We want a six-axis collaborative robot arm in the catalogue for technical schools, university labs and small workshops. They pick and place parts with it, tend small machines and teach on it, with people standing beside it. It carries 5 kg at a reach of 886.5 mm, shoulder axis to last wrist axis, because our teaching cells are already drawn for that. Every joint should turn at least 150° either way from upright and manage 130°/s. It gets carried between benches, so keep it under 27 kg. It bolts down with M8 bolts, and the foot must stay within a 200 mm circle, cable plug aside. Grippers fit the ISO 9409-1-50-4-M6 face and plug into an eight-pin M8 socket that gives 24 V at 0.7 A.

It runs from our existing control box, which supplies 48 V and talks CAN over one cable to the foot. Normal work should draw about 200 W. Make it IP54, since coolant mist and chalk dust get everywhere, and leave nothing outside that a sleeve can catch on. It has to notice when it bumps into someone and stop. When the power goes, it must hold its load up. Schools can't send an arm away for weeks, so a dealer's technician has to be able to swap a joint on site with hand tools.

Plan on 1,500 a year. It will list at about €14,000, so parts and labour have to stay under €6,000. We're a machine shop with assembly benches and nothing bigger than an arbor press. Anything that needs its own mould or die is bought in, and I want few of those.

# The design

**What the stretched arm asks of each joint**

The worst static case is the arm held out level. At the shoulder the payload alone gives 5 × 9.81 × 0.8865 = 43 N·m. My link weights add about 65 N·m, so I design for 108 N·m, an estimate to be tested. With the tool turned outward the load sits 923 mm out, which adds 2 N·m. The elbow sees less than half of the shoulder's torque. At the first wrist axis the payload can sit √(102.5² + 94²) = 139 mm out, which is 6.8 N·m, or about 9 N·m with the wrist's own weight.

I make up the reach from 408 mm of upper arm, 376 mm of forearm and 102.5 mm of wrist. The forearm runs beside the upper arm, 121.5 mm back from it. That leaves 121.5 − 42 − 36 = 43.5 mm between the tubes, so the elbow can fold past. A hand can be caught there, so the contact tests must cover it.

**How many kinds of joint**

Six tailored joints would need six sets of casting dies. A single size would need one, but each wrist joint would then weigh about 3.5 kg more. Three of them, at 784, 784 and 886.5 mm, add 3.5 × 9.81 × 2.45 = 84 N·m at the shoulder, which makes 192 N·m against the gear's average limit of 133. So I take two sizes: a large joint for axes 1 to 3 and a small one for axes 4 to 6. Each housing die then makes 4,500 castings a year, and this is the choice that the cost aim decides.

Every housing is a T: output at one end, cap at the other, and a side port that takes a neighbouring joint's flange or an arm link. It is die cast in A380, with 4 mm walls on the large one, 3 mm on the small one, 1° of draft and 0.4 mm of stock on machined faces. Bearing seat, stator bore and rear register are cut in one clamping, so they share an axis.

**Torque without backlash**

A planetary gear with 5 arcminutes of play would let the tool wander 886.5 × 0.00145 = 1.3 mm. I choose hollow strain wave sets of 100:1, bought in size 25 (87 N·m rated, 204 peak) and size 14 (10 and 36). Crossed roller bearings, Ø110 and Ø68 outside, carry the tilting load.

At 150°/s the large motor turns at 25 × 100 = 2,500 rpm, and it is rated for 2.1 N·m at 3,000. At 180°/s the small one turns at 3,000 rpm, against 3,800. Holding the stretched arm takes 108 / 100 / 0.156 = 6.9 A of the large motor's 13.5 A.

The shoulder does work above its gear's rated torque. Wave generator life falls with the cube of the load, so a job held at full stretch gets (87/108)³ = 52% of rated life. Size 32 would cure that, but in a larger and heavier joint used three times. I keep size 25, with its life in hours still to be worked out, and have the controller take 1 s to reach full speed at full stretch. With about 8.6 kg·m² of inertia that adds 8.6 × 2.6 = 22 N·m, so the gear stays just under 133 at the rated reach. With the tool turned outward that margin is gone, so there the start takes 1.2 s: 110 + 8.9 × 2.6 / 1.2 = 129 N·m. Links 10% heavier make that 136, so both times must be reset from the measured torque.

**Holding up without power**

A friction brake on the motor shaft would hold at once, but it is a costly bought unit and there are six. I use a spring-driven pin that drops between the four arms of a spring steel star on the shaft, and a small solenoid that lifts it. The star sits between two friction linings, so a stop at speed slips it instead of breaking the gear. In the large joint it slips at 2 × 0.35 × 165 N × 18.1 mm = 2.1 N·m, or 210 N·m at the output. With friction 40% low that is still 126 N·m, above the 110 needed with the tool turned outward. The small joint gives 17 N·m in the same case, against 9.

The price is sag. The motor can turn almost a quarter turn before an arm meets the pin: 0.9° at each joint. Shoulder, elbow and first wrist joint together can let the load down by 0.0157 × (923 + 515 + 139) = 25 mm. Catching that fall then slips the shoulder's brake, by some 100 mm more if its friction is 40% low, as the check below works out.

**Wires through the middle**

Since nothing may hang outside, power and CAN run through a steel tube in each joint, with an 18 or 10 mm bore. Slip rings would allow endless turning, which nobody asked for, at the cost of wearing contacts. Four fine-stranded wires simply twist: 175° over 146 mm in the large joint, 108 mm in the small. The bus parts at plugs in the foot and both arm tubes, and elsewhere at the drive boards under the caps.

**Joints that come apart from the side**

Axial screws driven from inside would mean opening the gear to remove a joint. Instead, hexagon screws wait half-started in the port. Their heads pass through keyholes in the flange, a twist of 10° or 11° locks them over the slots, and an open spanner tightens them from the side. A radial screw fixes the angle. A brake whose friction is 40% high passes 294 N·m, so twelve M4 screws on Ø98 need 294 / (12 × 0.049 × 0.15) = 3.3 kN of clamp each, and a 10.9 screw bears 7.3 kN. A collar has only eight, of 12.9: they need 5.0 kN and bear 8.5. A rubber band covers the gap.

**Arm links**

An upper arm cast in one piece with its two joints would be some 526 mm long and need a large die of its own. I bond a turned 6061 tube, Ø84 with a 74 mm bore, into two turned collars that screw to standard housings. At 294 N·m its thinner ends, Ø81.9, see 16 MPa in bending, and the 28 mm bonds see 2.0 MPa; what they bear after ageing in coolant mist has to be tested.

The forearm has to leave its joint at a right angle, so it starts with a hollow die-cast elbow. A Ø72 tube follows, then a turned fitting with its own keyholes for the first wrist joint. The elbow's spigot is the weakest section of this link, at 33 MPa. Dowels clock every bonded lap, so the axes come out parallel without an elaborate jig.

The foot is gravity die cast in A356: its sole is 22 mm thick, and at 1,500 a year one simple mould is enough. Four M8 bolts stand on Ø148. A 294 N·m stop in line with two of them pulls one with 294 / 0.148 = 2.0 kN, and an 8.8 bolt bears 21 kN.

The tool end is a turned body and ring that enclose a small board. The board makes 24 V at 0.8 A for the gripper's socket.

**Assembly and service**

Each joint is built and run in on the bench. The brake's slip torque is measured on the loose rotor, its bearings are pressed home, and it goes into the stator on a guide mandrel. No bearing is pressed inside the housing, which suits an arbor press. The arm then goes together from the foot up. For service, four screws (three on the wrist) open a cap, and the drive board lies under it.

**Check against the brief**

- Payload 5 kg at 886.5 mm: met on static torque with the load's centre at the tool face, with the shoulder above its gear's rated torque and under its average limit. From about 25 mm beyond that face the load takes the first wrist joint over its rated 10 N·m, so most grippers overload it for steady work: 100 mm out it holds about 13 N·m, and the shoulder 4 N·m more than I count below. The wrist needs a larger gear, or the buyer must agree to less payload out there.
- Travel of 150° each way: met, 175° for the joints themselves; on an open bench the upper arm meets the top soon after level. The limits are in software, with no hard stops, and the controller keeps the wrist off the shoulder when the elbow folds beyond 160°.
- 130°/s: met by the joints themselves, 150 and 180°/s, with the slow start at full stretch; missed by the shoulder on the way down, at 30°/s there and still at about 122°/s when folded to half the reach, and beside people wherever the contact forces ask for less. The way down stays open: it needs linings whose friction strays less and a stronger clutch spring, or the buyer's word that slower will do.
- Under 27 kg: met at 24 kg, to be confirmed on the scales.
- Foot within 200 mm, M8 bolts: met, 173 mm.
- Tool face and socket: met, 0.8 A; the converter's heat is to be tested.
- 48 V and CAN over one cable: met at the foot's five-pin socket; whether the control box gives 8 A, and 20 A at peak, has to be checked.
- 200 W in normal work: to be tested.
- IP54: to be tested. Bands, O-rings and gaskets close the joints and caps. The seam between tool ring and tool body and the seats under the collar screws' heads are bare metal, so silicone is wiped into the seam's chamfers and round the heads once the screws are tight. After a joint swap the technician renews it on the collar.
- Nothing to catch on: met for the arm's own cables, which run inside. The gripper's socket with its cap stands 11.5 mm out of the tool body, and a gripper's lead will hang outside. That part is missed until the socket has a guard and the lead has clips, which aren't in the model yet.
- Stopping on contact: to be tested. I sense it from motor current, without torque sensors, so gear friction may hide a light touch. Beside people the controller caps the speed so that measured contact forces stay within ISO/TS 15066; the cap's figure has to come from those measurements.
- Holding without power: by calculation an arm at rest holds, but only after up to 25 mm of sag and, with friction 40% low, 923 × 110 × 0.0157 / (126 − 110) = 100 mm of slip. The buyer has to say whether that is holding; if it isn't, the friction brake comes back. One that is moving slips on first: from 150°/s downward at full stretch by about 0.5 × (8.6 + 4) × 2.6² / (210 − 108) = 0.42 rad, or 24°, where 4 kg·m² is the rotor's inertia through the gear. With friction 40% low it would hardly stop before the bench, so the linings' friction has to be tested. So at full stretch the controller keeps the way down to 30°/s, which leaves a slip of (0.5 × 12.6 × 0.52² + 110 × 0.0157) / (126 − 110) = 0.21 rad, or 12°, counting the 0.9° of free fall before the pin catches. As the arm folds it allows more, but only up to the same slip by the same sum. Folded to half the reach, with about 55 N·m and 2.2 kg·m², that is √((0.21 × (126 − 55) − 55 × 0.0157) / (0.5 × 6.2)) = 2.13 rad/s, or 122°/s. Links 10% heavier than my estimate put 116.5 in place of 110 and make that slip 21°, so the shoulder's torque has to be measured before the limit is fixed. Freeing a joint by hand means taking its cap off and supporting the arm. Someone pinned is freed faster by pushing up the forearm's end with (210 + 108) / 0.784 = 406 N, or 513 N with friction 40% high, plus gear friction, which slips the shoulder's brake; this has to be tested, and if one person can't do it, the joints need a release outside the cap, which the model lacks.
- Joint swap with hand tools: met by the layout; the arm needs calibrating afterwards.
- Under €6,000: not costed, which must be done before any tool is ordered. Two joint sizes, the pin brake, current sensing and turned tubes serve it.
- 1,500 a year: the tools are chosen for it; bench capacity is not costed.
- Few moulds and dies: missed in number. Six casting tools make all the castings, and the rubber pieces take seven small moulds. Moulded acetal rings would need two more and die-cut gaskets three, so we turn the rings from tube and have the gaskets knife-cut. Are 13 few enough for the buyer?

**An arm that can come down on someone**

Both speed limits are the controller's to keep, and neither is final. The one on the way down waits for the tests of lining friction and shoulder torque. The one beside people waits for measured contact forces, and the model that follows has no figure for it. These tests, the push that frees someone and proof that the control box keeps both limits with the safety rating of ISO 10218-1 hold up the arm's release. The moulds and dies wait for the costing and the buyer's answers.

design.py (build123d, millimetres) builds the pieces and their assembly, and ends with product, the parts list, where each made piece names the folder of its shop programs. Its other words: bodies: what moves as one, the first standing still; joins: how the copies of a body hold; joints: a tree, each at 0 in the pose drawn; holds_by: the pair that keeps a setting, or hand, or load; couples: gears, screws, belts and cables; springs: their two ends; order: each copy with the way it comes from, and how far; show: about six seconds of the product at work; stands: false if it is held, hung or bolted down; mounted: what a wall, door or bench holds; carries: the load of its use; yearly: how many are made in a year; spec: the ratings, loads, sizes and flows of such a product; drives: what moves each axis; tools: tool points with their payload; unit: two parts of one bought reducer or screw; harnesses: wires and cables with their ends, holds and runs, cut to length. Part 1 of 3:

FILE: design.py
"""Six-axis collaborative arm: 5 kg payload, 886.5 mm reach, three large and three small joint modules."""

import math
from functools import cache
from types import SimpleNamespace

from build123d import *


# ---------------------------------------------------------------- axes and pose
SHOULDER_HEIGHT = 122
SHOULDER_OFFSET = 140.5  # axis 1 to the upper arm
UPPER_ARM = 408
ELBOW_OFFSET = 121.5  # upper arm back to the forearm
FOREARM = 376
WRIST_OFFSET = 102.5  # forearm to axis 5, and axis 4 to axis 6
TOOL_OFFSET = 94
LEAN = 44.5  # upper arm from upright
RISE = 37  # forearm above level
DROOP = 54  # tool below level
TRAVEL = 175  # each way from the upright home pose
RATIO = 100

# ---------------------------------------------------------------- shop allowances
DRAFT = 1
SLOPE = math.tan(math.radians(DRAFT))
STOCK = 0.4  # on machined faces of die castings
PLAY = 0.04  # off a spigot's diameter
PORT_PLAY = 0.14  # off a spigot that enters a milled port
BOND = 0.1  # on the diameter of a bonded tube joint
FIT = 0.02  # play of a bearing's outer ring; its ground shaft is half as much over size (k5)
PILOT = 0.01  # play of the pilots that centre the gear
RUBBER_GRIP = 1  # a grommet is moulded this much over size
LEAD_IN = 0.5
EDGE = 0.3
PITCH = {2: 0.4, 2.5: 0.45, 3: 0.5, 4: 0.7, 5: 0.8, 6: 1, 8: 1.25, 20: 1.5}
CLEAR = {2: 2.4, 2.5: 2.9, 3: 3.4, 4: 4.5, 5: 5.5, 6: 6.6, 8: 9}
HEAD = {2: 3.8, 2.5: 4.5, 3: 5.5, 4: 7, 5: 8.5, 6: 10}  # ISO 4762
KEY = {2: 1.5, 2.5: 2, 3: 2.5, 4: 3, 5: 4, 6: 5}
HEXAGON = {2.5: (5, 1.7), 3: (5.5, 2), 4: (7, 2.8)}  # across flats, height of an ISO 4017 head
SINK = 2.24  # ISO 10642 head, in diameters
CAPTIVE_WASHER = {3: 0.5, 4: 0.8}  # thickness; two diameters across
CIRCLIP = {22: (1.2, 21, 4.2, 2.8, 1.5), 32: (1.5, 30.3, 5.2, 3.6, 2.6)}  # DIN 471: thickness, groove, height of the lugs, width opposite the gap, shaft beyond the groove
CORD, PORT_MOUTH = 1, 1.1  # an O-ring, squeezed by 18% in the chamfer at a port's mouth
THICK_CORD = 1.5  # of the O-rings at the output flange
GLAND = {CORD: (1.35, 0.75), THICK_CORD: (2.1, 1.2)}  # width and depth of an O-ring's groove: squeezed by 25 and 20%


def around(count, first=0):
    return [first + k * 360 / count for k in range(count)]


def screws(d, length, circle, angles):
    """A ring of screws: thread, length, bolt circle and angles."""
    return SimpleNamespace(d=d, length=length, circle=circle, angles=angles)


# ---------------------------------------------------------------- joint modules
# A module's z runs along its axis from the output to the cap, x along its side port; the two cross at the origin.
# Sockets of its drive board (x, y, the way they face): power and CAN of the tube side, of the port side, motor, brake, encoders.
RIM_SLANT = 10
LIP_HEIGHT = 7
CAP_SKIRT = 1.5  # the cap's bead reaches this far over the housing's lip
BEAD_HEIGHT = 5
FACET_ANGLE = 20
SCALLOP_BLEND = 2
COVE_R, COVE_DEPTH = 3, 0.7  # in the wrist cap's edge, between its facets
GASKET, GASKET_GAP = 3, 2  # closed-cell foam, which takes up the 0.25 by which rim, standoffs and board stray
CAP_FLOOR = 2  # under a cap screw
WASHER, CAP_WASHER_D = 0.5, 6
GROOVE_PITCH, GROOVE_WIDTH, GROOVE_DEPTH = 6, 3.2, 2
GROOVE_ROWS = 8  # on each side of the middle one
GROOVE_STOP = 28  # half length of the rows that end before a screw
PANEL = {-2: 21, -1: 31, 0: 38, 1: 43, 2: 47}  # row: half width of the plain panel
PORT_RIB = 2
PORT_RIBS = 12
BOARD = 1.6
STANDOFF, READER_STANDOFF, STUD = 15, 6, 6
READER_GAP = 1.3  # encoder tracks to their board: a read head of 0.9, and 0.4 of air set by feeler
READER_ANGLE, READER_SPAN, READER_SOCKET = 90, 130, 6
POLE_PAIR, TRACK_SPACING, TRACK_WIDTH = 2.56, 3.6, 3  # iC-MU: period of the master track, its distance from the nonius track
TRACK_RING, RING_SCREW_AT = 4, 2.5  # thickness of an encoder ring, its set screw behind the tracks
RING_LIP, RING_HUB, RING_HUB_WALL = 0.8, 3, 0.8  # the motor ring's lip over the shaft's end, the output ring's hub
MOTOR_RING_TRAVEL, OUTPUT_RING_TRAVEL = 0.5, 0.7  # each way, to set the air gaps
BRAKE_ANGLE, BRAKE_TEETH, LINING, CLUTCH_PLAY = 240, 4, 0.5, 0.3
SPRING_WAVES, SPRING_TURNS = 3.5, 3.5  # of the brake's wave spring: waves a turn, working turns
WASHER_ROOM = 0.8  # working height of the wave washer
SHIM, END_PLAY = 0.3, 0.1  # the shim is picked to leave the rotor this much travel to its stop
MAGNET_OVERHANG = 2
FACE_GROOVE_CIRCLE, FACE_GROOVE_W, FACE_GROOVE_DEPTH = 49, 1, 0.5  # in the small flange's face, between its screws and its keyholes
RING_W = 3.5  # sliding ring
BAND_GRIP = 1.6  # a sealing band is moulded this much under size
LOCATOR_D, LOCATOR_LENGTH, LOCATOR_SUNK = 2.5, 5, 0.1


class Module:
    """The sizes of one joint module, and the stations along its axis that follow from them."""

    def __init__(self, **sizes):
        vars(self).update(sizes)
        self.port_face = self.port_rim - self.recess
        self.face_z = self.port_face - self.offset
        self.flange_z = self.face_z + self.flange_t
        self.locator_z = (self.recess - LEAD_IN) / 2
        self.bearing_z = self.flange_z + self.wrench_gap
        self.carrier_z = self.bearing_z + self.bearing_w
        self.seat_z = self.carrier_z + self.carrier_flange
        self.boss_z = self.carrier_z - self.boss_pocket
        self.floor_z = self.boss_z + self.gear_length
        self.spline_z = self.floor_z - self.spline_w
        self.shaft_z = self.floor_z - 1.5
        self.back_z = self.floor_z + self.floor_t
        self.web_z = self.back_z + 1
        self.seal_z = self.floor_z + 0.5
        self.front_z = self.seal_z + self.front[2] + 1
        self.rotor_z = self.front_z + self.front[2] + 2
        self.stack_z = self.rotor_z + MAGNET_OVERHANG
        self.stop_z = self.stack_z + self.stack
        self.spring_z = self.stop_z + MAGNET_OVERHANG
        self.clutch_z = self.spring_z + self.clutch_spring[1]
        self.star_z = self.clutch_z + self.pressure_t + LINING
        self.star_top = self.star_z + self.star_t
        self.clip_z = self.star_top + LINING + self.pressure_t
        self.clip_top = self.clip_z + CIRCLIP[self.hub_d][0]
        self.rear_z = self.clip_top + CIRCLIP[self.hub_d][4]
        self.deck_z = self.rear_z + 2
        self.washer_z = self.rear_z + self.rear[2]
        self.plate_z = self.deck_z + self.plate_t
        self.reader_z = self.plate_z + READER_STANDOFF
        self.track_z = self.reader_z - READER_GAP
        self.tail_z = self.track_z - RING_LIP - MOTOR_RING_TRAVEL
        self.guide_z = self.tail_z - self.tail[2]
        self.output_track_z = self.reader_z + BOARD + READER_GAP
        self.head_r = round(self.pole_pairs * POLE_PAIR / (2 * math.pi) - TRACK_SPACING / 2, 2)
        self.track_d = round(2 * self.head_r + TRACK_SPACING + TRACK_WIDTH)
        self.board_z = self.plate_z + STANDOFF
        self.post_top = self.board_z + BOARD + self.post
        self.ring_d = self.bearing_d + 2 * self.ring_wall
        self.rim = Plane((0, 0, self.rim_z)).rotated((0, -RIM_SLANT, 0))


LARGE = Module(
    name="Large", joints=(1, 2, 3), offset=SHOULDER_OFFSET, rated=87, peak=204, speed=150,
    barrel_d=118, nose_d=116, nose_z=-58, scallop_z=-32, scallop_r=107, lip_d=119.4, rim_z=52.5,
    port_d=114, port_rim=70.5, blend=3,
    cap_d=118, bead_d=122.4, cap_top=88, cap_edge=6, facet_at=49, facets=(0, 180),
    cap_screws=screws(3, 8, 96, around(4, 45)), cap_recess=6.6,
    flange_d=116, band_d=117.4, band_z=-67,
    wall=4, cap_wall=3, cap_roof=4.5, sleeve_wall=4, window_d=24, window_z=8, port_ring=48,
    recess=6, spigot_d=109, flange_t=10.5, wrench_gap=5.5, keyhole=8.6, twist=10, ring_wall=2.1, ring_play=0.7,
    coupling=screws(4, 18, 98, around(12, 15)), flange_screws=screws(5, 16, 62, around(10, 18)), race_thread=7.5,
    bearing_d=110, seat_d=110.05, bearing_w=16, rollers=82, roller=6, pilot_d=46, race_pilot=91, bearing_screws=screws(4, 25, 100, around(12, 15)),
    gear_size=25, gear_d=63.5, gear_length=32, spline_d=85, spline_w=10, spline_screws=screws(4, 18, 75, around(12)),
    boss_d=44, boss_t=5, boss_pocket=6, clamp_t=1.5, boss_screws=screws(6, 14, 34, around(10)),
    cam_screws=screws(3, 14, 28, around(4, 45)), carrier_flange=4, carrier_d=90, floor_t=8,
    seal=(34, 47, 7), front=(35, 47, 7), front_name="6807", rear=(30, 42, 7), rear_name="6806", tail=(20, 27, 4), tail_name="6704",
    stator_d=85, stack=23, overhang=5.5, stator_rim=2.2, gap_d=63, rotor_bore=51, register_d=82, watts=650, amps=13.5,
    hub_d=32, hub_flats=30.4, brake_d=40, pressure_t=1, star_t=2, tooth=(7, 3, 6), clutch_spring=(11, 3.9, 165), spring_wire=0.5,
    pin_d=5, pin_r=35.5, knob_d=7, solenoid_d=14, solenoid_thread=8, pin_spring=(0.45, 0.65),
    plate_d=108, plate_t=7, plate_screws=screws(3, 12, 101, around(6, 30)), notch=16, notch_r=48, bus_angle=0, leads_angle=180,
    tube_d=20, tube_bore=18, tube_flange=38, tube_screws=screws(2.5, 8, 30, around(4, 45)), bundle=4.5,
    pole_pairs=64, ring_screw=(2, 10), ring_screw_angle=120, reader_d=76, reader_screws=screws(2.5, 5, 66, (45, 135)), board_d=106, post=15,
    sockets=dict(TB1=(0, -33, 90), J1=(12, -31, 90), TB2=(24, 21, 0), J2=(22, 3, 0), J3=(-36, 0, 180), J4=(-22, -40, 270), J5=(-22, 39, 90)),
)
SMALL = Module(
    name="Small", joints=(4, 5, 6), offset=WRIST_OFFSET, rated=10, peak=36, speed=180,
    barrel_d=75, nose_d=73.4, nose_z=-42, scallop_z=-25, scallop_r=64, lip_d=78, rim_z=32.5,
    port_d=73, port_rim=51.5, blend=3,
    cap_d=77, bead_d=81, cap_top=63.5, cap_edge=7, facet_at=21, facets=(90, 270),
    cap_screws=screws(3, 6, 59, around(3, 60)), cap_recess=7.5,
    flange_d=71, band_d=73.8, band_z=-50.6,
    recess=5, spigot_d=68, flange_t=7, wrench_gap=4.5, keyhole=7, twist=11, ring_wall=1.5, ring_play=0.3,
    coupling=screws(3, 12, 58, [a for a in around(12) if a % 180]), flange_screws=screws(3, 12, 40, (45, 75, 165, 195, 285, 315)), race_thread=3.6,
    wall=3, cap_wall=2.8, cap_roof=2, sleeve_wall=2.5, window_d=15, window_z=5, port_ring=30,
    bearing_d=68, seat_d=68.02, bearing_w=10, rollers=50, roller=3, pilot_d=28, race_pilot=54, bearing_screws=screws(3, 16, 61, around(8, 22.5)),
    gear_size=14, gear_d=35.6, gear_length=24.5, spline_d=50, spline_w=6, spline_screws=screws(3, 12, 44, around(6)),
    boss_d=26, boss_t=3, boss_pocket=4, clamp_t=1, boss_screws=screws(3, 8, 20, around(10)),
    cam_screws=screws(2.5, 8, 19.5, around(4, 45)), carrier_flange=3, carrier_d=53.2, floor_t=6,
    seal=(24, 32, 4), front=(25, 32, 4), front_name="6705", rear=(20, 27, 4), rear_name="6704", tail=(12, 18, 4), tail_name="6701",
    stator_d=50, stack=14, overhang=4, stator_rim=1.6, gap_d=35, rotor_bore=26, register_d=48, watts=160, amps=3.3,
    hub_d=22, hub_flats=20.4, brake_d=27, pressure_t=0.8, star_t=1.5, tooth=(3.5, 2, 3), clutch_spring=(6.7, 2.7, 32), spring_wire=0.3,
    pin_d=3, pin_r=20.2, knob_d=4.5, solenoid_d=10, solenoid_thread=6, pin_spring=(0.25, 0.35),
    plate_d=67.4, plate_t=5, plate_screws=screws(3, 10, 61, around(4, 45)), notch=12, notch_r=28, bus_angle=22, leads_angle=158,
    tube_d=12, tube_bore=10, tube_flange=24, tube_screws=screws(2, 6, 18, around(4, 45)), bundle=3,
    pole_pairs=32, ring_screw=(2, 4), ring_screw_angle=200, reader_d=50, reader_screws=screws(2.5, 5, 40, (45, 135)), board_d=67, post=6,
    sockets=dict(TB1=(-1.5, -25.5, 90), J1=(6.8, -23, 90), TB2=(2, 18.5, 0), J2=(7, 10.5, 0), J3=(-27.4, 10.25, 90), J4=(-24, -14.5, 270), J5=(-11, 22, 90)),
)
TUBE_FLANGE_T, TUBE_LIP, TUBE_HUB, TUBE_HUB_WALL = 2, 1, 8, 1.1
INNER_SEAL, INNER_SEAL_W, INNER_SEAL_GRIP = 1.5, 2.4, 0.1  # depth and width of its gland, its interference there
RACE_PILOT_DEPTH = 2
FLANGE_SEAL_LAND = 1  # between the flange's pilot and its O-ring
TUBE_NOSE = 1  # length of the taper that leads the wire tube through its seals and its bearing
SOLENOID_LENGTH, ARMATURE, KNOB = 12, 4, 4
COIL_WRAP, COIL_LAY = 90, 0.9  # its leads run so many degrees round it (0 to 180, as its thread seats), this far off its skin
GROMMET_LENGTH, GROMMET_HEAD, BOARD_EYE, SLEEVED_BUS = 4, 1.5, 8, 5

# ---------------------------------------------------------------- foot
FOOT_D, FOOT_T, NECK_D = 172, 22, 122
FOOT_FACE = SHOULDER_HEIGHT + LARGE.face_z
FOOT_TOP = FOOT_FACE + LARGE.recess
BLOCK_WIDTH, BLOCK_TOP = 44, 42
FOOT_DRAFT, FOOT_STOCK = 2, 1.5
FOOT_ROOM, FOOT_DECK, FOOT_THROAT = 84, 8, 48
FOOT_BOLTS = screws(8, 30, 148, around(4, 45))
FOOT_SPOT, FOOT_SPOT_DEPTH = 15, 9
FOOT_DOWELS = screws(6, 8, 148, (90, 270))
FOOT_LOCATOR = 90
COVER_D, COVER_T, COVER_RECESS = 108, 1.5, 5
COVER_GASKET, COVER_GAP = 1, 0.8  # free and squeezed
COVER_Z = COVER_RECESS - COVER_GAP - COVER_T
COVER_SCREWS = screws(3, 8, 97, around(4, 45))
EARTH_SCREW = screws(4, 8, 64, (90,))
LUG = 0.8  # room for the earth wire's ring terminal
SOCKET_Z, SOCKET_SEAT, SOCKET_WELL, SOCKET_THREAD, SOCKET_TAIL = 22, 71, 34, 20, 10

# ---------------------------------------------------------------- upper arm and forearm
UPPER_D = 84
UPPER_BORE, UPPER_SPIGOT, UPPER_LAP = 74, 82, 28
COLLAR_LENGTH, COLLAR_LIP = 30, 89
COLLAR_SCREWS = screws(4, 25, LARGE.coupling.circle, [a for a in LARGE.coupling.angles if a % 90 != 45])
COLLAR_RECESS = 7.5
COLLAR_GRIP, COLLAR_BORE = 18.5, 70
# A dowel clocks each bonded lap, so that axes 2, 3 and 4 are parallel within 0.1 degree.
DOWEL, DOWEL_SLOT, DOWEL_SLOT_LENGTH = 3, 3.05, 4.5
COLLAR_DOWEL = screws(DOWEL, 12, (UPPER_BORE + UPPER_SPIGOT) / 2, (0,))
FORE_DOWEL, FORE_DOWEL_AT, FORE_DOWEL_TOP, KEYWAY_FLOOR = 6, 2.5, 34.5, 35  # length, from the tube's end, from the axis
UPPER_TUBE = UPPER_ARM - 2 * (LARGE.port_rim + COLLAR_LENGTH - UPPER_LAP)
FORE_D = 72
FORE_BORE, FORE_SPIGOT, FORE_LAP = 65, 67, 24
ELBOW_NECK_D, ELBOW_NECK = 74, 76
TRIM_D, TRIM_W = 76, 4
ELBOW_FACE = -ELBOW_OFFSET - LARGE.face_z
ELBOW_RIM = ELBOW_FACE - LARGE.recess
ELBOW_BACK, ELBOW_ROUND, ELBOW_WALL, ELBOW_BORE = 48, 28, 4, 60
GROOVE_RING_W = 5
FITTING_FLANGE, FITTING_GROOVE, FITTING_NECK, FITTING_LAND = 5, 4, 46, 69.5
FITTING_BORE, FITTING_ROOM, FITTING_WEB = 36, 60, 6
FITTING_SCREWS = screws(3, 10, SMALL.coupling.circle, SMALL.coupling.angles)
FORE_TUBE = FOREARM - ELBOW_NECK - TRIM_W - SMALL.port_rim - GROOVE_RING_W

# ---------------------------------------------------------------- tool end, in the frame of the last output flange
TOOL_D, TOOL_SEAM, TOOL_SHOULDER = 74, -62, -87
TOOL_RIM, TOOL_RECESS, TOOL_RECESS_DEPTH = 63, 31.5, 6  # ISO 9409-1-50-4-M6: h8 rim, H7 recess
TOOL_THREADS = screws(6, 8, 50, around(4, 45))  # ISO 9409-1-50-4-M6
TOOL_PIN = screws(6, 7, 50, (0,))  # ISO 9409-1-50-4-M6: H7 pin hole
TOOL_RING_BORE, TOOL_ROOM, TOOL_LEDGE, TOOL_WELL, TOOL_FLOOR = 46, 53, -79, 38, -82
TOOL_SCREWS = screws(2.5, 12, 61, around(12, 15))
TOOL_BOARD_D = 51
TOOL_BOARD_SCREWS = screws(2, 5, 44, (60, 120, 240, 300))  # between the threads of the tool face
RELIEF_W, RELIEF_DEPTH, RELIEF_START = 8, 0.5, 17  # arcs sunk into the ledge, their ends centred so many degrees from the board's screws
TOOL_SOCKETS = dict(J1=(-9, 4.5, 0), J2=(-18, -5, 0), J3=(12, 7, 90))  # power, CAN, tool socket
IO_Z, IO_SEAT, IO_SPOT, IO_THREAD = -71, 36, 11, 8
IO_CAP_D, IO_CAP_LENGTH = 10, 10
KNURL_TEETH, KNURL_ROWS, KNURL_PITCH, KNURL_WIDTH, KNURL_DEPTH = 20, 7, 1.1, 1.3, 0.25  # the cap's diamond knurl
IO_TAIL = 7

# ---------------------------------------------------------------- electrics
BUS_AMPS = (8, 7.5, 6, 4, 3, 2, 0.5)  # without end, in the seven bus segments from the foot to the tool
ENCODER_WIRES = {"+5V": "red", "GND": "black", "SCK": "yellow", "MOSI": "green", "MISO": "blue", "CS_MOTOR": "white", "CS_OUTPUT": "grey"}
TOOL_WIRES = {"GND": "white", "TOOL_24V": "brown", "DI0": "green", "DI1": "yellow", "DO0": "grey", "DO1": "pink", "AI0": "blue", "AI1": "red"}

UP, DOWN = (Align.CENTER, Align.CENTER, Align.MIN), (Align.CENTER, Align.CENTER, Align.MAX)


# ---------------------------------------------------------------- drawing aids
class Radius(float):
    """Marks a corner of a profile as rounded; a plain number chamfers it."""


def contour(corners):
    """A turned profile's points (r, z, centre of the arc that leads there) from its corners (diameter, z, chamfer or Radius)."""
    spots, points = [Vector(c[0] / 2, c[1]) for c in corners], []
    for k, (corner, at) in enumerate(zip(corners, spots)):
        if len(corner) == 2:
            points.append((at.X, at.Y, None))
            continue
        back, on = (spots[k - 1] - at).normalized(), (spots[(k + 1) % len(spots)] - at).normalized()
        half, cut, centre = math.acos(back.dot(on)) / 2, corner[2], None
        if isinstance(cut, Radius):
            centre = tuple(at + (back + on).normalized() * (cut / math.sin(half)))[:2]
            cut /= math.tan(half)
        points += [(*tuple(at + back * cut)[:2], None), (*tuple(at + on * cut)[:2], centre)]
    return points


def profile(corners):
    """The half section of a turned piece, to be revolved about Z."""
    points = contour(corners)
    with BuildSketch(Plane.XZ) as half:
        with BuildLine():
            for (r0, z0, _), (r1, z1, centre) in zip(points[-1:] + points, points):
                if centre:
                    middle = (Vector(r0 + r1, z0 + z1) / 2 - centre).normalized() * math.dist((r1, z1), centre) + centre
                    ThreePointArc((r0, z0), middle, (r1, z1))
                else:
                    Line((r0, z0), (r1, z1))
        make_face()
    return half.sketch


def turned(corners):
    with BuildPart() as piece:
        revolve(profile(corners), Axis.Z)
    return piece.part


def annulus(bore, outside, low, high):
    return [(bore, low), (outside, low), (outside, high), (bore, high)]


def polar(radius, angle, z=0):
    return Vector(radius * math.cos(math.radians(angle)), radius * math.sin(math.radians(angle)), z)


def places(ring, z, facing=1):
    """The places of a ring of screws or holes on a face at z that looks up (1) or down (-1)."""
    return [Rot(0, 0, a) * Pos(ring.circle / 2, 0, z) * Rot(0 if facing > 0 else 180, 0, 0) for a in ring.angles]


def tapping(d, engaged):
    """Depth of thread and of tap drill for a screw that enters so far."""
    return engaged + 1.6 * PITCH[d], engaged + 3.2 * PITCH[d]


def drill(spots, d, depth):
    with Locations(*spots):
        Cylinder(d / 2, depth, align=DOWN, mode=Mode.SUBTRACT)


def tap(spots, d, engaged):
    thread, hole = tapping(d, engaged)
    drill(spots, d, thread)
    drill(spots, d - PITCH[d], hole)


def countersink(spots, d, depth):
    drill(spots, CLEAR[d], depth)
    with Locations(*spots):
        Cone(d / 2, SINK * d / 2, (SINK - 1) * d / 2, align=DOWN, mode=Mode.SUBTRACT)


def port_plane(x):
    """Looks out of a module's side port, with its own x toward the cap."""
    return Plane((x, 0, 0), x_dir=(0, 0, 1), z_dir=(1, 0, 0))


def drafted(outline, plane, depth):
    """A core with draft: an outline drawn on XY, laid on the plane and run in along its normal."""
    with BuildPart(mode=Mode.PRIVATE) as core:
        extrude(outline, depth, taper=DRAFT)
    return plane * core.part


def coupling_depth(m):
    return m.coupling.length - m.flange_t - CAPTIVE_WASHER[m.coupling.d]


def bearing_screw_seat(m):
    return m.bearing_z + m.bearing_screws.d + 0.2


def bearing_screw_depth(m):
    return bearing_screw_seat(m) + m.bearing_screws.length - m.seat_z


def plate_screw_depth(m):
    return m.plate_screws.length - (m.plate_z - m.deck_z)


def flange_screw_seat(m):
    return m.bearing_z + m.race_thread - m.flange_screws.length


def cam_screw_depth(m):
    return m.spline_z + m.cam_screws.length - m.shaft_z


# ---------------------------------------------------------------- housing
@cache
def housing_skin(m):
    """The T of barrel and port, with the scallop at the nose and the lip under the slanted rim."""
    with BuildPart() as side:
        with BuildSketch(Plane.XZ):
            with Locations((0, m.scallop_z - m.scallop_r)):
                Circle(m.scallop_r - m.barrel_d / 2 * math.tan(math.radians(3)))
        extrude(amount=m.barrel_d, taper=-3)
        revolve(profile(annulus(m.nose_d, m.barrel_d + 8, m.nose_z - 8, 0)), Axis.Z, mode=Mode.INTERSECT)
        fillet([e for e in side.edges().filter_by(GeomType.BSPLINE) if math.hypot((e @ 0.5).X, (e @ 0.5).Y) < m.nose_d / 2 + 0.1], SCALLOP_BLEND)
    with BuildPart() as scallop:
        with PolarLocations(0, 2):
            add(side.part)
        with Locations(port_plane(0)):
            Cylinder(m.port_d / 2 + m.blend + 0.5, m.port_rim, align=UP, mode=Mode.SUBTRACT)
    with BuildPart() as lip:
        Cylinder(m.lip_d / 2, m.cap_top, align=UP, rotation=(0, 0, 180))
        split(bisect_by=m.rim.offset(-LIP_HEIGHT), keep=Keep.TOP)
        fillet(lip.faces().sort_by(Axis.Z)[0].edges(), 4)
    with BuildPart() as skin:
        Cylinder(m.barrel_d / 2, 2 * m.cap_top, rotation=(0, 0, 180))
        with Locations(port_plane(0)):
            Cylinder(m.port_d / 2, m.port_rim, align=UP, rotation=(0, 0, 180))
        fillet(skin.edges().filter_by(GeomType.BSPLINE), m.blend)
        add(lip.part)
        split(bisect_by=m.rim, keep=Keep.BOTTOM)
        split(bisect_by=Plane.XY.offset(m.nose_z), keep=Keep.TOP)
        add(scallop.part, mode=Mode.SUBTRACT)
    return skin.part


@cache
def gear_room(m):
    """What the front slide leaves hollow: bearing seat, the room between the screw bosses, stator bore"""
    seat, stop, boss = m.seat_z - STOCK, m.stop_z - STOCK, 2 * m.bearing_screws.d
    with BuildPart() as room:
        with BuildSketch(Plane.XY.offset(m.nose_z)):
            Circle(m.bearing_d / 2 - STOCK)
        extrude(amount=seat - m.nose_z, taper=DRAFT)
        with BuildSketch(Plane.XY.offset(seat)) as bays:
            Circle(m.bearing_d / 2 - 1)
            with PolarLocations(m.bearing_screws.circle / 2 + 5, len(m.bearing_screws.angles), m.bearing_screws.angles[0]):
                SlotCenterToCenter(10, boss, mode=Mode.SUBTRACT)
            fillet([v for v in bays.vertices() if math.hypot(v.X, v.Y) > m.bearing_d / 2 - 1.1 and abs(v.Y) > 0.1], 1.5)
        extrude(amount=m.web_z - seat, taper=DRAFT)
        with BuildSketch(Plane.XY.offset(m.web_z)):
            Circle(m.stator_d / 2 - EDGE)
        extrude(amount=stop - m.web_z, taper=DRAFT)
    return room.part


@cache
def motor_room(m):
    """What the rear slide leaves hollow: register, wire channels round the stator sleeve, slot for the motor's leads"""
    deck, stop, shell = m.deck_z + STOCK, m.stop_z - STOCK, m.barrel_d / 2 - m.wall
    inward = Plane((0, 0, deck), x_dir=(1, 0, 0), z_dir=(0, 0, -1))
    with BuildSketch() as channels:
        Circle(shell - EDGE)
        Circle(m.stator_d / 2 + m.sleeve_wall, mode=Mode.SUBTRACT)
        with PolarLocations(m.plate_screws.circle / 2, len(m.plate_screws.angles), m.plate_screws.angles[0]):
            Rectangle(20, 2 * m.plate_screws.d, mode=Mode.SUBTRACT)
        fillet([v for v in channels.vertices() if abs(v.Y) > 0.1], 2.5)
    channel = drafted(channels.faces().sort_by_distance(polar(shell, 2 * m.plate_screws.angles[0]))[0], Plane.XY, deck - m.web_z - m.wall)
    with BuildSketch() as register:
        Circle(m.register_d / 2 - STOCK)
    with BuildSketch() as slot:
        with PolarLocations(m.stator_d / 2 + 1, 1, -m.leads_angle):
            RectangleRounded(m.sleeve_wall + 8, m.notch, 1.5)
    with BuildPart() as room:
        with BuildSketch(Plane.XY.offset(deck)):
            Circle(shell)
        extrude(amount=m.cap_top - deck, taper=-DRAFT)
        with Locations(inward), PolarLocations(0, len(m.plate_screws.angles)):
            add(channel)
        add(drafted(register.sketch, inward, deck - stop))
        add(drafted(slot.sketch, inward, deck - m.stop_z - 1))
    return room.part


@cache
def port_room(m):
    """What the port's slide leaves hollow: recess, pockets between ribs and screw bosses, wire window"""
    face = m.port_face + STOCK
    inward = Plane((face, 0, 0), x_dir=(0, 0, 1), z_dir=(-1, 0, 0))
    with BuildSketch() as pockets:
        Circle(m.spigot_d / 2 - 1.2)
        Circle(m.port_ring / 2 + PORT_RIB, mode=Mode.SUBTRACT)
        with PolarLocations(m.coupling.circle / 2 + 5, PORT_RIBS, m.coupling.angles[0]):
            SlotCenterToCenter(10, 2 * m.coupling.d, mode=Mode.SUBTRACT)
            Rectangle(m.coupling.circle - 2, PORT_RIB, mode=Mode.SUBTRACT)
        fillet([v for v in pockets.vertices() if abs(math.hypot(v.X, v.Y) - m.coupling.circle / 2) > 1 and abs(v.Y) > 0.1], 1.5)
    pocket = drafted(pockets.faces().sort_by_distance(polar(m.port_ring, m.coupling.angles[0] + 15))[0], Plane.XY, face - 15)
    with BuildPart() as room:
        with BuildSketch(inward):
            Circle(m.port_ring / 2)
        extrude(amount=face - 15, taper=DRAFT)
        with Locations(inward), PolarLocations(0, PORT_RIBS):
            add(pocket)
        Cylinder(m.barrel_d / 2, m.barrel_d, rotation=(0, 0, 180), mode=Mode.SUBTRACT)
        with BuildSketch(inward):
            with Locations((m.window_z, 0)):
                Circle(m.window_d / 2)
        extrude(amount=face - m.barrel_d / 2 + m.wall + 3, taper=DRAFT)
        with BuildSketch(inward.offset(face - m.port_rim)):
            Circle(m.spigot_d / 2 - STOCK)
        extrude(amount=m.port_rim - face, taper=2 * DRAFT)
    return room.part


def make_housing(m):
    with BuildPart() as housing:
        add(housing_skin(m))
        for room in (gear_room(m), motor_room(m), port_room(m)):
            add(room, mode=Mode.SUBTRACT)
        # bearing seat, stator bore and rear register, all cut in one clamping
        revolve(profile([(0, m.nose_z), (m.seat_d + 2 * LEAD_IN, m.nose_z), (m.seat_d, m.nose_z + LEAD_IN), (m.seat_d, m.seat_z),
                         (m.stator_d + 0.05, m.seat_z), (m.stator_d + 0.05, m.stop_z), (m.register_d, m.stop_z), (m.register_d, m.deck_z, EDGE),
                         (m.plate_d + 0.6, m.deck_z), (m.plate_d + 0.6, m.deck_z + 1), (0, m.deck_z + 1)]), Axis.Z, mode=Mode.SUBTRACT)
        with Locations(port_plane(m.port_face)):
            add(recess(m), mode=Mode.SUBTRACT)
        tap(places(m.bearing_screws, m.seat_z, -1), m.bearing_screws.d, bearing_screw_depth(m))
        tap(places(m.plate_screws, m.deck_z), m.plate_screws.d, plate_screw_depth(m))
    return housing.part


@cache
def recess(m):
    """What is machined out of a port, from its face at z = 0: pilot bore, coupling threads, the locating screw's thread."""
    with BuildPart() as cut:
        revolve(profile([(0, 0), (m.spigot_d, 0), (m.spigot_d, m.recess - PORT_MOUTH), (m.spigot_d + 2 * (PORT_MOUTH + LEAD_IN), m.recess + LEAD_IN), (0, m.recess + LEAD_IN)]), Axis.Z)
        thread, hole = tapping(m.coupling.d, coupling_depth(m))
        with Locations(*places(m.coupling, 0)):
            Cylinder(m.coupling.d / 2, thread, align=DOWN)
            Cylinder((m.coupling.d - PITCH[m.coupling.d]) / 2, hole, align=DOWN)
        with Locations(Location((m.spigot_d / 2 - 1, 0, m.locator_z), (0, 90, 0))):
            Cylinder(LOCATOR_D / 2, 10, align=UP)
    return cut.part


# ---------------------------------------------------------------- caps
def cap_dome(m, wall=0, roof=0):
    """The cap's drafted drum with its two facets and rounded edge; with wall and roof, the room inside."""
    low, top = m.rim_z - 20, m.cap_top - roof
    with BuildPart() as dome:
        with BuildSketch(Plane.XY.offset(low)):
            Circle(m.cap_d / 2 - wall + 20 * SLOPE)
        extrude(amount=top - low, taper=DRAFT)
        if m is LARGE:
            fillet(dome.edges().sort_by(Axis.Z)[-1], m.cap_edge - wall)
        for a in m.facets if m is SMALL or not wall else ():
            split(bisect_by=Plane(Rot(0, 0, a) * Pos(m.facet_at, 0, top) * Rot(0, FACET_ANGLE, 0)), keep=Keep.BOTTOM)
        if m is SMALL:
            fillet(dome.edges().filter_by(Axis.X), 8)
            fillet([e for e in dome.edges() if e.geom_type != GeomType.LINE and e.center().Z > m.rim_z], m.cap_edge - wall)
    return dome.part


def cap_wells(m, z, width):
    """The outlines round the cap screws: round on the ribbed cap, open to the edge on the wrist cap."""
    with BuildSketch(Plane.XY.offset(z)) as wells:
        with Locations(*places(m.cap_screws, 0)):
            if m is LARGE:
                Circle(width / 2)
            else:
                with Locations((6, 0)):
                    SlotCenterToCenter(12, width)
    return wells.sketch


@cache
def cap_skin(m):
    with BuildPart() as bead:
        with BuildSketch(Plane.XY.offset(m.rim_z - 20)):
            Circle(m.bead_d / 2 + 20 * SLOPE)
        extrude(amount=45, taper=DRAFT)
        split(bisect_by=m.rim.offset(BEAD_HEIGHT - CAP_SKIRT), keep=Keep.BOTTOM)
        fillet(bead.faces().sort_by(Axis.Z)[-1].edges(), 1.6)
    with BuildPart() as skin:
        add(cap_dome(m))
        add(bead.part)
        split(bisect_by=m.rim.offset(-CAP_SKIRT), keep=Keep.TOP)
        extrude(cap_wells(m, m.post_top + CAP_FLOOR, m.cap_recess), 10, taper=-2 * DRAFT, mode=Mode.SUBTRACT)
        if m is LARGE:  # cooling ribs round a plain panel
            with BuildSketch(Plane((0, 0, m.cap_top + 0.5), x_dir=(1, 0, 0), z_dir=(0, 0, -1))):
                for row in range(-GROOVE_ROWS, GROOVE_ROWS + 1):
                    end = GROOVE_STOP if abs(row) in (5, 6) else m.cap_d / 2 + 5
                    for y0, y1 in ((-end, -PANEL[row]), (PANEL[row], end)) if row in PANEL else ((-end, end),):
                        with Locations((row * GROOVE_PITCH, (y0 + y1) / 2)):
                            SlotOverall(y1 - y0, GROOVE_WIDTH, rotation=90)
            extrude(amount=GROOVE_DEPTH + 0.5, taper=10, mode=Mode.SUBTRACT)
        else:
            beyond = (m.cap_edge + COVE_R - COVE_DEPTH) * math.sin(math.radians(45)) - m.cap_edge
            with Locations((0, 0, m.cap_top + beyond)):
                Torus(m.cap_d / 2 - (m.cap_top - m.rim_z) * SLOPE + beyond, COVE_R, rotation=(0, 0, 90), mode=Mode.SUBTRACT)
    return skin.part


@cache
def cap_room(m):
    """The inside of a cap: rebate for lip and gasket, screw bosses and their cored holes"""
    with BuildPart() as rebate:
        with BuildSketch(Plane.XY.offset(m.rim_z - 20)):
            Circle(m.lip_d / 2 + EDGE + 20 * SLOPE)
        extrude(amount=45, taper=DRAFT)
        split(bisect_by=m.rim.offset(GASKET_GAP), keep=Keep.BOTTOM)
    with BuildPart() as room:
        add(cap_dome(m, m.cap_wall, m.cap_roof))
        extrude(cap_wells(m, m.post_top, m.cap_recess + 3.5), 12, taper=-3 * DRAFT, mode=Mode.SUBTRACT)
        add(rebate.part)
        with Locations(*places(m.cap_screws, m.post_top)):
            Cone(CLEAR[3] / 2 + 0.1, CLEAR[3] / 2, CAP_FLOOR, align=UP)
    return room.part


def make_cap(m):
    with BuildPart() as cap:
        add(cap_skin(m))
        add(cap_room(m), mode=Mode.SUBTRACT)
    return cap.part


def gasket_sizes(m):
    return m.barrel_d - 2 * m.wall + 1, m.lip_d - 0.4


def make_cap_gasket(m):
    return turned(annulus(*gasket_sizes(m), 0, GASKET))


# ---------------------------------------------------------------- coupling
def flange_profile(m):
    rim_z, hub, hub_top = m.face_z + m.recess + EDGE, m.tube_d + 2 * GLAND[THICK_CORD][1], m.face_z + TUBE_HUB + GLAND[THICK_CORD][0]
    rim = [(m.flange_d, rim_z, EDGE)]
    if m is LARGE:  # its rim shows beside the band
        rim += [(m.flange_d, m.band_z, EDGE), (m.ring_d, m.band_z)]
    return [(m.tube_flange + 0.2, m.face_z, EDGE), (m.spigot_d - PORT_PLAY, m.face_z, LEAD_IN), (m.spigot_d - PORT_PLAY, rim_z), *rim, (m.ring_d, m.flange_z, EDGE),
            (m.rollers - 3, m.flange_z), (m.rollers - 3, m.bearing_z, EDGE), (m.pilot_d - FIT, m.bearing_z), (m.pilot_d - FIT, m.bearing_z + 0.9, EDGE),
            (m.tube_d, m.bearing_z + 0.9, EDGE), (m.tube_d, hub_top, 0.2), (hub, hub_top), (hub, m.face_z + TUBE_FLANGE_T, LEAD_IN), (m.tube_flange + 0.2, m.face_z + TUBE_FLANGE_T)]


def locator_notch(m):
    """Radius of the notch's round end, its width and its depth."""
    return m.port_d / 2 - LOCATOR_SUNK - LOCATOR_LENGTH, LOCATOR_D + 0.1, m.locator_z + LOCATOR_D / 2 + 0.5


def cut_keyholes(m, z, thickness):
    """The heads pass the round ends, a twist takes them over the slots, and the locating screw enters its notch."""
    end, width, depth = locator_notch(m)
    with BuildSketch(Plane.XY.offset(z)) as keyholes:
        for a in m.coupling.angles:
            seat, entry = polar(m.coupling.circle / 2, a), polar(m.coupling.circle / 2, a + m.twist)
            SlotCenterPoint((seat + entry) / 2, seat, CLEAR[m.coupling.d])
            with Locations(entry):
                Circle(m.keyhole / 2)
    extrude(keyholes.sketch, thickness, mode=Mode.SUBTRACT)
    with BuildSketch(Plane.XY.offset(z)) as notch:
        SlotCenterPoint((end + 3, 0), (end, 0), width)
    extrude(notch.sketch, depth, mode=Mode.SUBTRACT)


def make_output_flange(m):
    with BuildPart() as flange:
        revolve(profile(flange_profile(m)), Axis.Z)
        cut_keyholes(m, m.face_z, m.flange_t)
        spots, d = places(m.flange_screws, m.face_z, -1), m.flange_screws.d
        drill(spots, CLEAR[d], m.bearing_z - m.face_z)
        drill(spots, HEAD[d] + 0.5, flange_screw_seat(m) - m.face_z)
        tap(places(m.tube_screws, m.face_z + TUBE_FLANGE_T, -1), m.tube_screws.d, m.tube_screws.length - TUBE_FLANGE_T)
        if m is SMALL:
            groove = annulus(FACE_GROOVE_CIRCLE - FACE_GROOVE_W, FACE_GROOVE_CIRCLE + FACE_GROOVE_W, m.face_z, m.face_z + FACE_GROOVE_DEPTH)
            revolve(profile(groove), Axis.Z, mode=Mode.SUBTRACT)
    return flange.part


def make_port_seal(m):
    """An O-ring, as it lies stretched on its spigot."""
    with BuildPart() as ring:
        Torus((m.spigot_d - PORT_PLAY) / 2 + 0.4 * CORD, CORD / 2)
    return ring.part


def port_seal(m, port):
    return port * Pos(0, 0, m.recess + EDGE - 0.4 * CORD)


def sliding_ring_profile(m):
    return annulus(m.bearing_d + m.ring_play, m.ring_d, m.nose_z - RING_W, m.nose_z)


def make_sliding_ring(m):
    """A closed ring, turned from tube, that runs in grease on the bearing's ground rim and against the housing's nose; the spanner passes beside it."""
    return turned(sliding_ring_profile(m))


def band_profile(m):
    bore, tongue, top = m.ring_d - BAND_GRIP, m.bearing_d - 1, m.nose_z - RING_W + 0.2
    return [(bore, m.band_z), (m.band_d, m.band_z, Radius(0.6)), (m.band_d, m.nose_z - EDGE, Radius(0.6)), (bore, m.nose_z - EDGE),
            (bore, top), (tongue, top), (tongue, m.flange_z), (bore, m.flange_z)]


def make_sealing_band(m):
    """Stretched over flange and sliding ring, it shuts the spanner's gap; its tongue keeps the ring against the nose."""
    return turned(band_profile(m))


# ---------------------------------------------------------------- output bearing and strain wave gear
# Three pilots lie between the splines (flexspline in the inner ring, front plate in the outer ring, circular spline in the front
# plate) and leave them 0.015 off centre at most; the plate's two are turned in one chucking.
# The grease is shut in by the bearing's own seal, the two lips on the motor shaft, and three O-rings: outer ring to front plate, inner
# ring to flange, flange to wire tube. Threadlocker seals the circular spline's screws.
def make_outer_race(m):
    pitch, half, mid = m.rollers + 0.5, 0.707 * m.roller, m.bearing_z + m.bearing_w / 2
    rebate, floor = m.race_pilot + 2 * GLAND[CORD][0], m.carrier_z - GLAND[CORD][1]
    with BuildPart() as ring:
        revolve(profile([(pitch, m.bearing_z), (m.bearing_d, m.bearing_z, 0.2), (m.bearing_d, m.carrier_z, LEAD_IN), (rebate, m.carrier_z), (rebate, floor), (m.race_pilot, floor, 0.2),
                         (m.race_pilot, m.carrier_z - RACE_PILOT_DEPTH), (pitch, m.carrier_z - RACE_PILOT_DEPTH), (pitch, mid + half), (pitch + 2 * half, mid), (pitch, mid - half)]), Axis.Z)
        spots, d = places(m.bearing_screws, m.bearing_z, -1), m.bearing_screws.d
        drill(spots, CLEAR[d], m.bearing_w)
        drill(spots, HEAD[d] + 0.3, bearing_screw_seat(m) - m.bearing_z)
    return ring.part


def make_inner_race(m):
    pitch, half, mid, back = m.rollers, 0.707 * m.roller, m.bearing_z + m.bearing_w / 2, m.carrier_z - 0.5
    with BuildPart() as ring:
        revolve(profile([(m.tube_d + 0.4, m.bearing_z + 1), (m.pilot_d, m.bearing_z + 1), (m.pilot_d, m.bearing_z, EDGE), (pitch - 0.5, m.bearing_z),
                         (pitch - 0.5, mid - half), (pitch + 0.4, mid - half), (pitch + 0.4 + 2 * half, mid), (pitch + 0.4, mid + half), (pitch - 0.5, mid + half), (pitch - 0.5, back),
                         (m.gear_d + 1.5, back), (m.gear_d + 1.5, m.boss_z + 0.8), (m.boss_d, m.boss_z + 0.8), (m.boss_d, m.boss_z), (m.tube_d + 0.4, m.boss_z)]), Axis.Z)
        groove, (width, depth) = m.pilot_d + 2 * FLANGE_SEAL_LAND, GLAND[THICK_CORD]
        revolve(profile(annulus(groove, groove + 2 * width, m.bearing_z, m.bearing_z + depth)), Axis.Z, mode=Mode.SUBTRACT)
        drill(places(m.flange_screws, m.bearing_z, -1), m.flange_screws.d, m.race_thread + 1)
        drill(places(m.boss_screws, m.boss_z), m.boss_screws.d, m.bearing_w)
    return ring.part


def make_o_ring(bore, cord):
    with BuildPart() as ring:
        Torus((bore + cord) / 2, cord / 2)
    return ring.part


def make_circular_spline(m):
    with BuildPart() as ring:
        revolve(profile([(m.gear_d + 0.1, m.spline_z), (m.spline_d, m.spline_z, EDGE), (m.spline_d, m.floor_z, LEAD_IN), (m.gear_d + 0.1, m.floor_z)]), Axis.Z)
        drill(places(m.spline_screws, m.floor_z), CLEAR[m.spline_screws.d], m.spline_w)
    return ring.part


def make_flexspline(m):
    wall, teeth, base = round(0.012 * m.gear_d, 1), m.gear_d - 0.3, m.boss_z + 1.5
    bore = teeth - 3 * wall
    with BuildPart() as cup:
        revolve(profile([(m.tube_d + 0.4, m.boss_z), (m.boss_d - PILOT, m.boss_z), (m.boss_d - PILOT, base), (bore + 2 * wall, base, Radius(1 + wall)),
                         (bore + 2 * wall, m.spline_z - 1), (teeth, m.spline_z), (teeth, m.floor_z - 0.5), (bore, m.floor_z - 0.5), (bore, base + wall, Radius(1)),
                         (m.boss_d, base + wall), (m.boss_d, m.boss_z + m.boss_t), (m.tube_d + 0.4, m.boss_z + m.boss_t)]), Axis.Z)
        drill(places(m.boss_screws, m.boss_z, -1), CLEAR[m.boss_screws.d], m.boss_t)
    return cup.part


def make_wave_generator(m):
    outside, top = m.gear_d - 0.5 - 3 * round(0.012 * m.gear_d, 1), m.floor_z - 0.5
    ball, track = round(0.07 * m.gear_d, 1), round(0.84 * m.gear_d, 1)
    with BuildPart() as cam:
        revolve(profile([(m.tube_d + 1, m.spline_z), (track - 0.8 * ball, m.spline_z), (track - 0.8 * ball, m.spline_z + ball), (track + 0.8 * ball, m.spline_z + ball),
                         (track + 0.8 * ball, m.spline_z), (outside, m.spline_z, EDGE), (outside, top), (m.seal[0] + PILOT, top), (m.seal[0] + PILOT, m.shaft_z), (m.tube_d + 1, m.shaft_z)]), Axis.Z)
        with Locations((0, 0, m.spline_z + 0.8 * ball)):
            with PolarLocations(track / 2, 23, 5):
                Sphere(ball / 2, rotation=(0, 90, 0))
        drill(places(m.cam_screws, m.shaft_z), CLEAR[m.cam_screws.d], m.spline_w)
    return cam.part


def clamp_ring_sizes(m):
    return m.tube_d + 0.8, m.boss_d + 0.5


def make_clamp_ring(m):
    with BuildPart() as ring:
        revolve(profile(annulus(*clamp_ring_sizes(m), 0, m.clamp_t)), Axis.Z)
        drill(places(m.boss_screws, m.clamp_t), CLEAR[m.boss_screws.d], m.clamp_t)
    return ring.part


def front_plate_profile(m):
    bore, outside, width = m.front
    seat, hub, top, land = outside + FIT, outside + m.wall + 1, m.front_z + width, (bore + outside) / 2 + 1
    mouth, nose, pilot = m.spline_d + 0.4, m.carrier_z - RACE_PILOT_DEPTH + 0.1, m.race_pilot - PILOT
    return [(m.spline_d + PILOT, m.spline_z), (mouth, m.spline_z - 1), (mouth, nose, EDGE), (pilot, nose, EDGE), (pilot, m.carrier_z),
            (m.bearing_d - PLAY, m.carrier_z, EDGE), (m.bearing_d - PLAY, m.seat_z, LEAD_IN), (m.carrier_d, m.seat_z),
            (m.carrier_d, m.back_z, LEAD_IN), (hub, m.back_z), (hub, top, EDGE), (seat, top, EDGE), (seat, m.front_z), (land, m.front_z), (land, m.seal_z + width),
            (outside - FIT, m.seal_z + width), (outside - FIT, m.floor_z, LEAD_IN), (m.spline_d + PILOT, m.floor_z)]


def make_front_plate(m):
    """A cup that carries circular spline, shaft seal and front motor bearing, clamped under the output bearing."""
    with BuildPart() as plate:
        revolve(profile(front_plate_profile(m)), Axis.Z)
        drill(places(m.bearing_screws, m.seat_z), CLEAR[m.bearing_screws.d], m.carrier_flange)
        drill(places(m.spline_screws, m.back_z), m.spline_screws.d, m.floor_t)
    return plate.part


def wire_tube_profile(m, stock=0):
    """stock: left on the diameter for grinding."""
    start, end, journal, edge = m.face_z + TUBE_LIP, m.output_track_z + TRACK_RING + OUTPUT_RING_TRAVEL, m.tube_d - FIT + stock, EDGE + stock / 2
    return [(m.tube_bore, start, 0.2), (journal, start, edge), (journal, end - TUBE_NOSE * edge / EDGE), (journal - 2 * edge, end), (m.tube_bore, end, EDGE)]


def make_wire_tube(m):
    """Hardened to 50 HRC and ground for the inner seal. Its tail slides in a ball bearing in the motor shaft, which centres the output's encoder
    ring within 0.015. The fits and the output bearing's tilt bend it by 0.11 at most: 110 N on a bearing that carries 730 (wrist: 530)."""
    return turned(wire_tube_profile(m))

def tube_flange_profile(m):
    neck, top, hub = m.face_z + TUBE_FLANGE_T, m.face_z + TUBE_HUB, m.tube_d + 2 * TUBE_HUB_WALL
    return [(m.tube_bore, m.face_z, EDGE), (m.tube_flange, m.face_z, EDGE), (m.tube_flange, neck, LEAD_IN), (hub, neck), (hub, top, 0.2), (m.tube_d + FIT, top, 0.2),
            (m.tube_d + FIT, m.face_z + TUBE_LIP), (m.tube_bore, m.face_z + TUBE_LIP)]


def make_tube_flange(m):
    with BuildPart() as flange:
        revolve(profile(tube_flange_profile(m)), Axis.Z)
        countersink(places(m.tube_screws, m.face_z, -1), m.tube_screws.d, TUBE_FLANGE_T)
    return flange.part


def make_wire_grommet(m):
    """Grips the bus in the mouth of the wire tube."""
    shank = m.tube_bore + RUBBER_GRIP
    return turned([(m.bundle, -GROMMET_HEAD, EDGE), (shank + 1.5, -GROMMET_HEAD, EDGE), (shank + 1.5, 0), (shank, 0), (shank, GROMMET_LENGTH, RUBBER_GRIP), (m.bundle, GROMMET_LENGTH)])


def make_port_grommet(m):
    """Holds the sleeved bus where it leaves a housing for an arm's tube."""
    shank = m.port_ring + RUBBER_GRIP
    return turned([(shank - 9, -GROMMET_LENGTH), (shank, -GROMMET_LENGTH, RUBBER_GRIP), (shank, 0), (shank + 3, 0), (shank + 3, GROMMET_HEAD, EDGE), (SLEEVED_BUS, GROMMET_HEAD, EDGE),
                   (SLEEVED_BUS, -1), (shank - 10, -1)])


def make_board_grommet(m):
    lip = BOARD_EYE + 2
    return turned([(m.bundle, -1, EDGE), (lip, -1, EDGE), (lip, 0), (BOARD_EYE, 0), (BOARD_EYE, BOARD), (lip, BOARD), (lip, BOARD + 1, EDGE), (m.bundle, BOARD + 1, EDGE)])


# ---------------------------------------------------------------- motor
def make_stator(m):
    with BuildPart() as stack:
        revolve(profile(annulus(m.gap_d, m.stator_d, m.stack_z, m.stop_z)), Axis.Z)
        with Locations((0, 0, m.stack_z)):
            with PolarLocations(m.gap_d / 2, 18):
                Box(2.4, 1.2, m.stack, align=UP, mode=Mode.SUBTRACT)  # slot mouths
    return stack.part


def make_windings(m):
    inner, outer = m.gap_d + 2.6, m.stator_d - 2 * m.stator_rim
    with BuildPart() as windings:
        for root, tip in ((m.stack_z, m.stack_z - m.overhang), (m.stop_z, m.stop_z + m.overhang)):
            revolve(profile([(inner, root), (outer, root), (outer, tip, 1.2), (inner, tip, 1.2)]), Axis.Z)
            with Locations((0, 0, tip)):
                with PolarLocations((inner + outer) / 4, 18, 10):
                    Box(outer - inner, 0.8, m.overhang, mode=Mode.SUBTRACT)  # between the coils
    return windings.part


def make_rotor(m):
    outside, length = m.gap_d - 1.2, m.stack + 2 * MAGNET_OVERHANG
    with BuildPart() as rotor:
        revolve(profile([(m.rotor_bore, m.rotor_z, LEAD_IN), (outside, m.rotor_z), (outside, m.rotor_z + length), (m.rotor_bore, m.rotor_z + length)]), Axis.Z)
        with Locations((0, 0, m.rotor_z)):
            with PolarLocations(outside / 2, 16):
                Box(4, 0.5, length, align=UP, mode=Mode.SUBTRACT)  # between the magnets
    return rotor.part


def inner_land(bore, outside):
    """The outer diameter of a ball bearing's inner ring."""
    return round(bore + 0.32 * (outside - bore), 1)


def shaft_seats(m):
    """What is ground (diameter, from, to): the seal's track, which the front bearing passes clear, that bearing's seat, the rear one's, the tail bearing's bore."""
    step = m.front_z - LEAD_IN
    return [(m.seal[0], m.shaft_z, step), (m.front[0] + FIT / 2, step, m.front_z + m.front[2]), (m.rear[0] + FIT / 2, m.rear_z, m.tail_z), (m.tail[1] - FIT / 2, m.guide_z, m.tail_z)]


def motor_shaft_profile(m, stock=0):
    """stock: left on the diameters for grinding."""
    collar, land, seat = m.front_z + m.front[2], inner_land(*m.front[:2]) - 0.2, m.rotor_bore - PLAY
    track, front, rear, tail = (d + stock * side for (d, _, _), side in zip(shaft_seats(m), (1, 1, 1, -1)))
    edge, gland, step, relief = EDGE + stock / 2, m.tube_d + 2 * INNER_SEAL, shaft_seats(m)[0][2], m.tail[1] - 1.6
    return [(gland, m.shaft_z, EDGE), (track, m.shaft_z, LEAD_IN + stock / 2), (track, step + stock / 2), (front, m.front_z + stock / 2), (front, collar), (land, collar), (land, collar + 0.8),
            (m.rotor_bore + 3, collar + 0.8), (m.rotor_bore + 3, m.rotor_z), (seat, m.rotor_z), (seat, m.spring_z, LEAD_IN), (m.hub_d, m.spring_z), (m.hub_d, m.rear_z, 0.2),
            (rear, m.rear_z), (rear, m.tail_z, edge), (tail, m.tail_z, edge), (tail, m.guide_z), (relief, m.guide_z), (relief, m.guide_z - 0.5), (m.tube_d + 1, m.guide_z - 0.5),
            (m.tube_d + 1, m.shaft_z + INNER_SEAL_W), (gland, m.shaft_z + INNER_SEAL_W)]


def clip_groove(m):
    """DIN 471: root diameter, upper and lower wall."""
    return CIRCLIP[m.hub_d][1], m.clip_top, m.clip_z - 0.1


def make_motor_shaft(m):
    root, upper, lower = clip_groove(m)
    with BuildPart() as shaft:
        revolve(profile(motor_shaft_profile(m)), Axis.Z)
        revolve(profile(annulus(root, m.hub_d + 1, lower, upper)), Axis.Z, mode=Mode.SUBTRACT)
        with Locations((0, 0, m.clutch_z - 1)), PolarLocations(m.hub_flats / 2 + 1, 2):
            Box(2, m.hub_d, m.tail_z - m.clutch_z, align=UP, mode=Mode.SUBTRACT)  # flats that drive the pressure plates
        tap(places(m.cam_screws, m.shaft_z, -1), m.cam_screws.d, cam_screw_depth(m))
    return shaft.part


def make_inner_ring(bore, outside, width):
    land = inner_land(bore, outside)
    with BuildPart() as ring:
        revolve(profile([(bore, 0, EDGE), (land, 0), (land, width), (bore, width, EDGE)]), Axis.Z)
        with Locations((0, 0, width / 2)):
            Torus((bore + outside) / 4, (outside - bore) / 8)
    return ring.part


def make_outer_ring(bore, outside, width):
    land = inner_land(bore, outside) + 0.5
    with BuildPart() as ring:
        revolve(profile([(land, 0), (outside, 0, EDGE), (outside, width, EDGE), (land, width)]), Axis.Z)
        with Locations((0, 0, width / 2)):
            Torus((bore + outside) / 4, (outside - bore) / 8 + PLAY, mode=Mode.SUBTRACT)
    return ring.part


def make_shaft_seal(bore, outside, width):
    """Its open side and lip face the grease."""
    return turned([(bore, 0.5), (bore + 2, 0.5), (bore + 2.4, width - 1), (outside - 2, width - 1), (outside - 2, 0), (outside, 0), (outside, width, LEAD_IN), (bore + 1, width), (bore, 1.2)])


def make_inner_seal(m):
    """Keeps the gear's grease out of the hollow shaft; the wave generator shuts its gland."""
    bore, outside, width = m.tube_d - FIT, m.tube_d + 2 * INNER_SEAL + INNER_SEAL_GRIP, INNER_SEAL_W
    return turned([(bore, 0.3), (bore + 0.8, 0.3), (bore + 1, width - 0.7), (outside - 0.8, width - 0.7), (outside - 0.8, 0), (outside, 0), (outside, width, EDGE), (bore + 0.3, width), (bore, 0.9)])


def thrust_bore(m):
    return inner_land(*m.rear[:2]) + 1


def make_thrust_shim(m):
    return turned(annulus(thrust_bore(m), m.rear[1] - 0.1, 0, SHIM))


def make_wave_washer(m):
    return turned(annulus(thrust_bore(m), m.rear[1] - 1.8, 0, WASHER_ROOM))


def rear_plate_profile(m):
    """The wave washer preloads the bearings from its pocket; the step round the pocket stops the wave generator's thrust."""
    seat, pocket, stop, floor = m.rear[1] + FIT, m.rear[1] - 1.5, m.washer_z + SHIM + END_PLAY, m.washer_z + SHIM + WASHER_ROOM
    return [(seat, m.rear_z, EDGE), (m.register_d - PLAY, m.rear_z, EDGE), (m.register_d - PLAY, m.deck_z), (m.plate_d, m.deck_z, EDGE), (m.plate_d, m.plate_z, EDGE),
            (thrust_bore(m), m.plate_z, 0.2), (thrust_bore(m), floor), (pocket, floor), (pocket, stop), (seat, stop)]


def notches(m, z, angles):
    """Round-ended ways for wires at the edge of a plate or board."""
    with BuildSketch(Plane.XY.offset(z)) as ways:
        for a in angles:
            SlotCenterPoint(polar(m.notch_r + 10, a), polar(m.notch_r, a), m.notch)
    return ways.sketch


def solenoid_place(m):
    return Pos(polar(m.pin_r, BRAKE_ANGLE, m.plate_z))


def make_rear_plate(m):
    with BuildPart() as plate:
        revolve(profile(rear_plate_profile(m)), Axis.Z)
        through = m.plate_z - m.rear_z
        extrude(notches(m, m.rear_z, (m.bus_angle, m.leads_angle)), through, mode=Mode.SUBTRACT)
        drill(places(m.plate_screws, m.plate_z), CLEAR[m.plate_screws.d], through)
        drill(places(m.cap_screws, m.plate_z), m.cap_screws.d, through)
        drill(places(m.reader_screws, m.plate_z), m.reader_screws.d, through)
        drill([solenoid_place(m)], m.solenoid_thread, through)
    return plate.part


# ---------------------------------------------------------------- pin brake whose star slips between two linings
# A wave spring (free height, fitted height, newtons) between the shaft's shoulder and a circlip presses the stack; nothing is adjusted.
# At a friction of 0.35 it slips at 2 x 0.35 x 165 N x 18.1 mm = 2.1 N m in a large joint, and 2 x 0.35 x 32 N x 12.4 mm = 0.28 N m in
# a small one. With the friction 40% off either way that is 126 to 294 and 17 to 40 N m at the joint: over the 108 and 9 N m of the
# stretched arm with its payload, under the 340 and 49 N m of the screw rings and the gears' limits of 351 and 66 N m.
def clutch_spring_sizes(m):
    return m.hub_d + 0.6, m.brake_d - 1
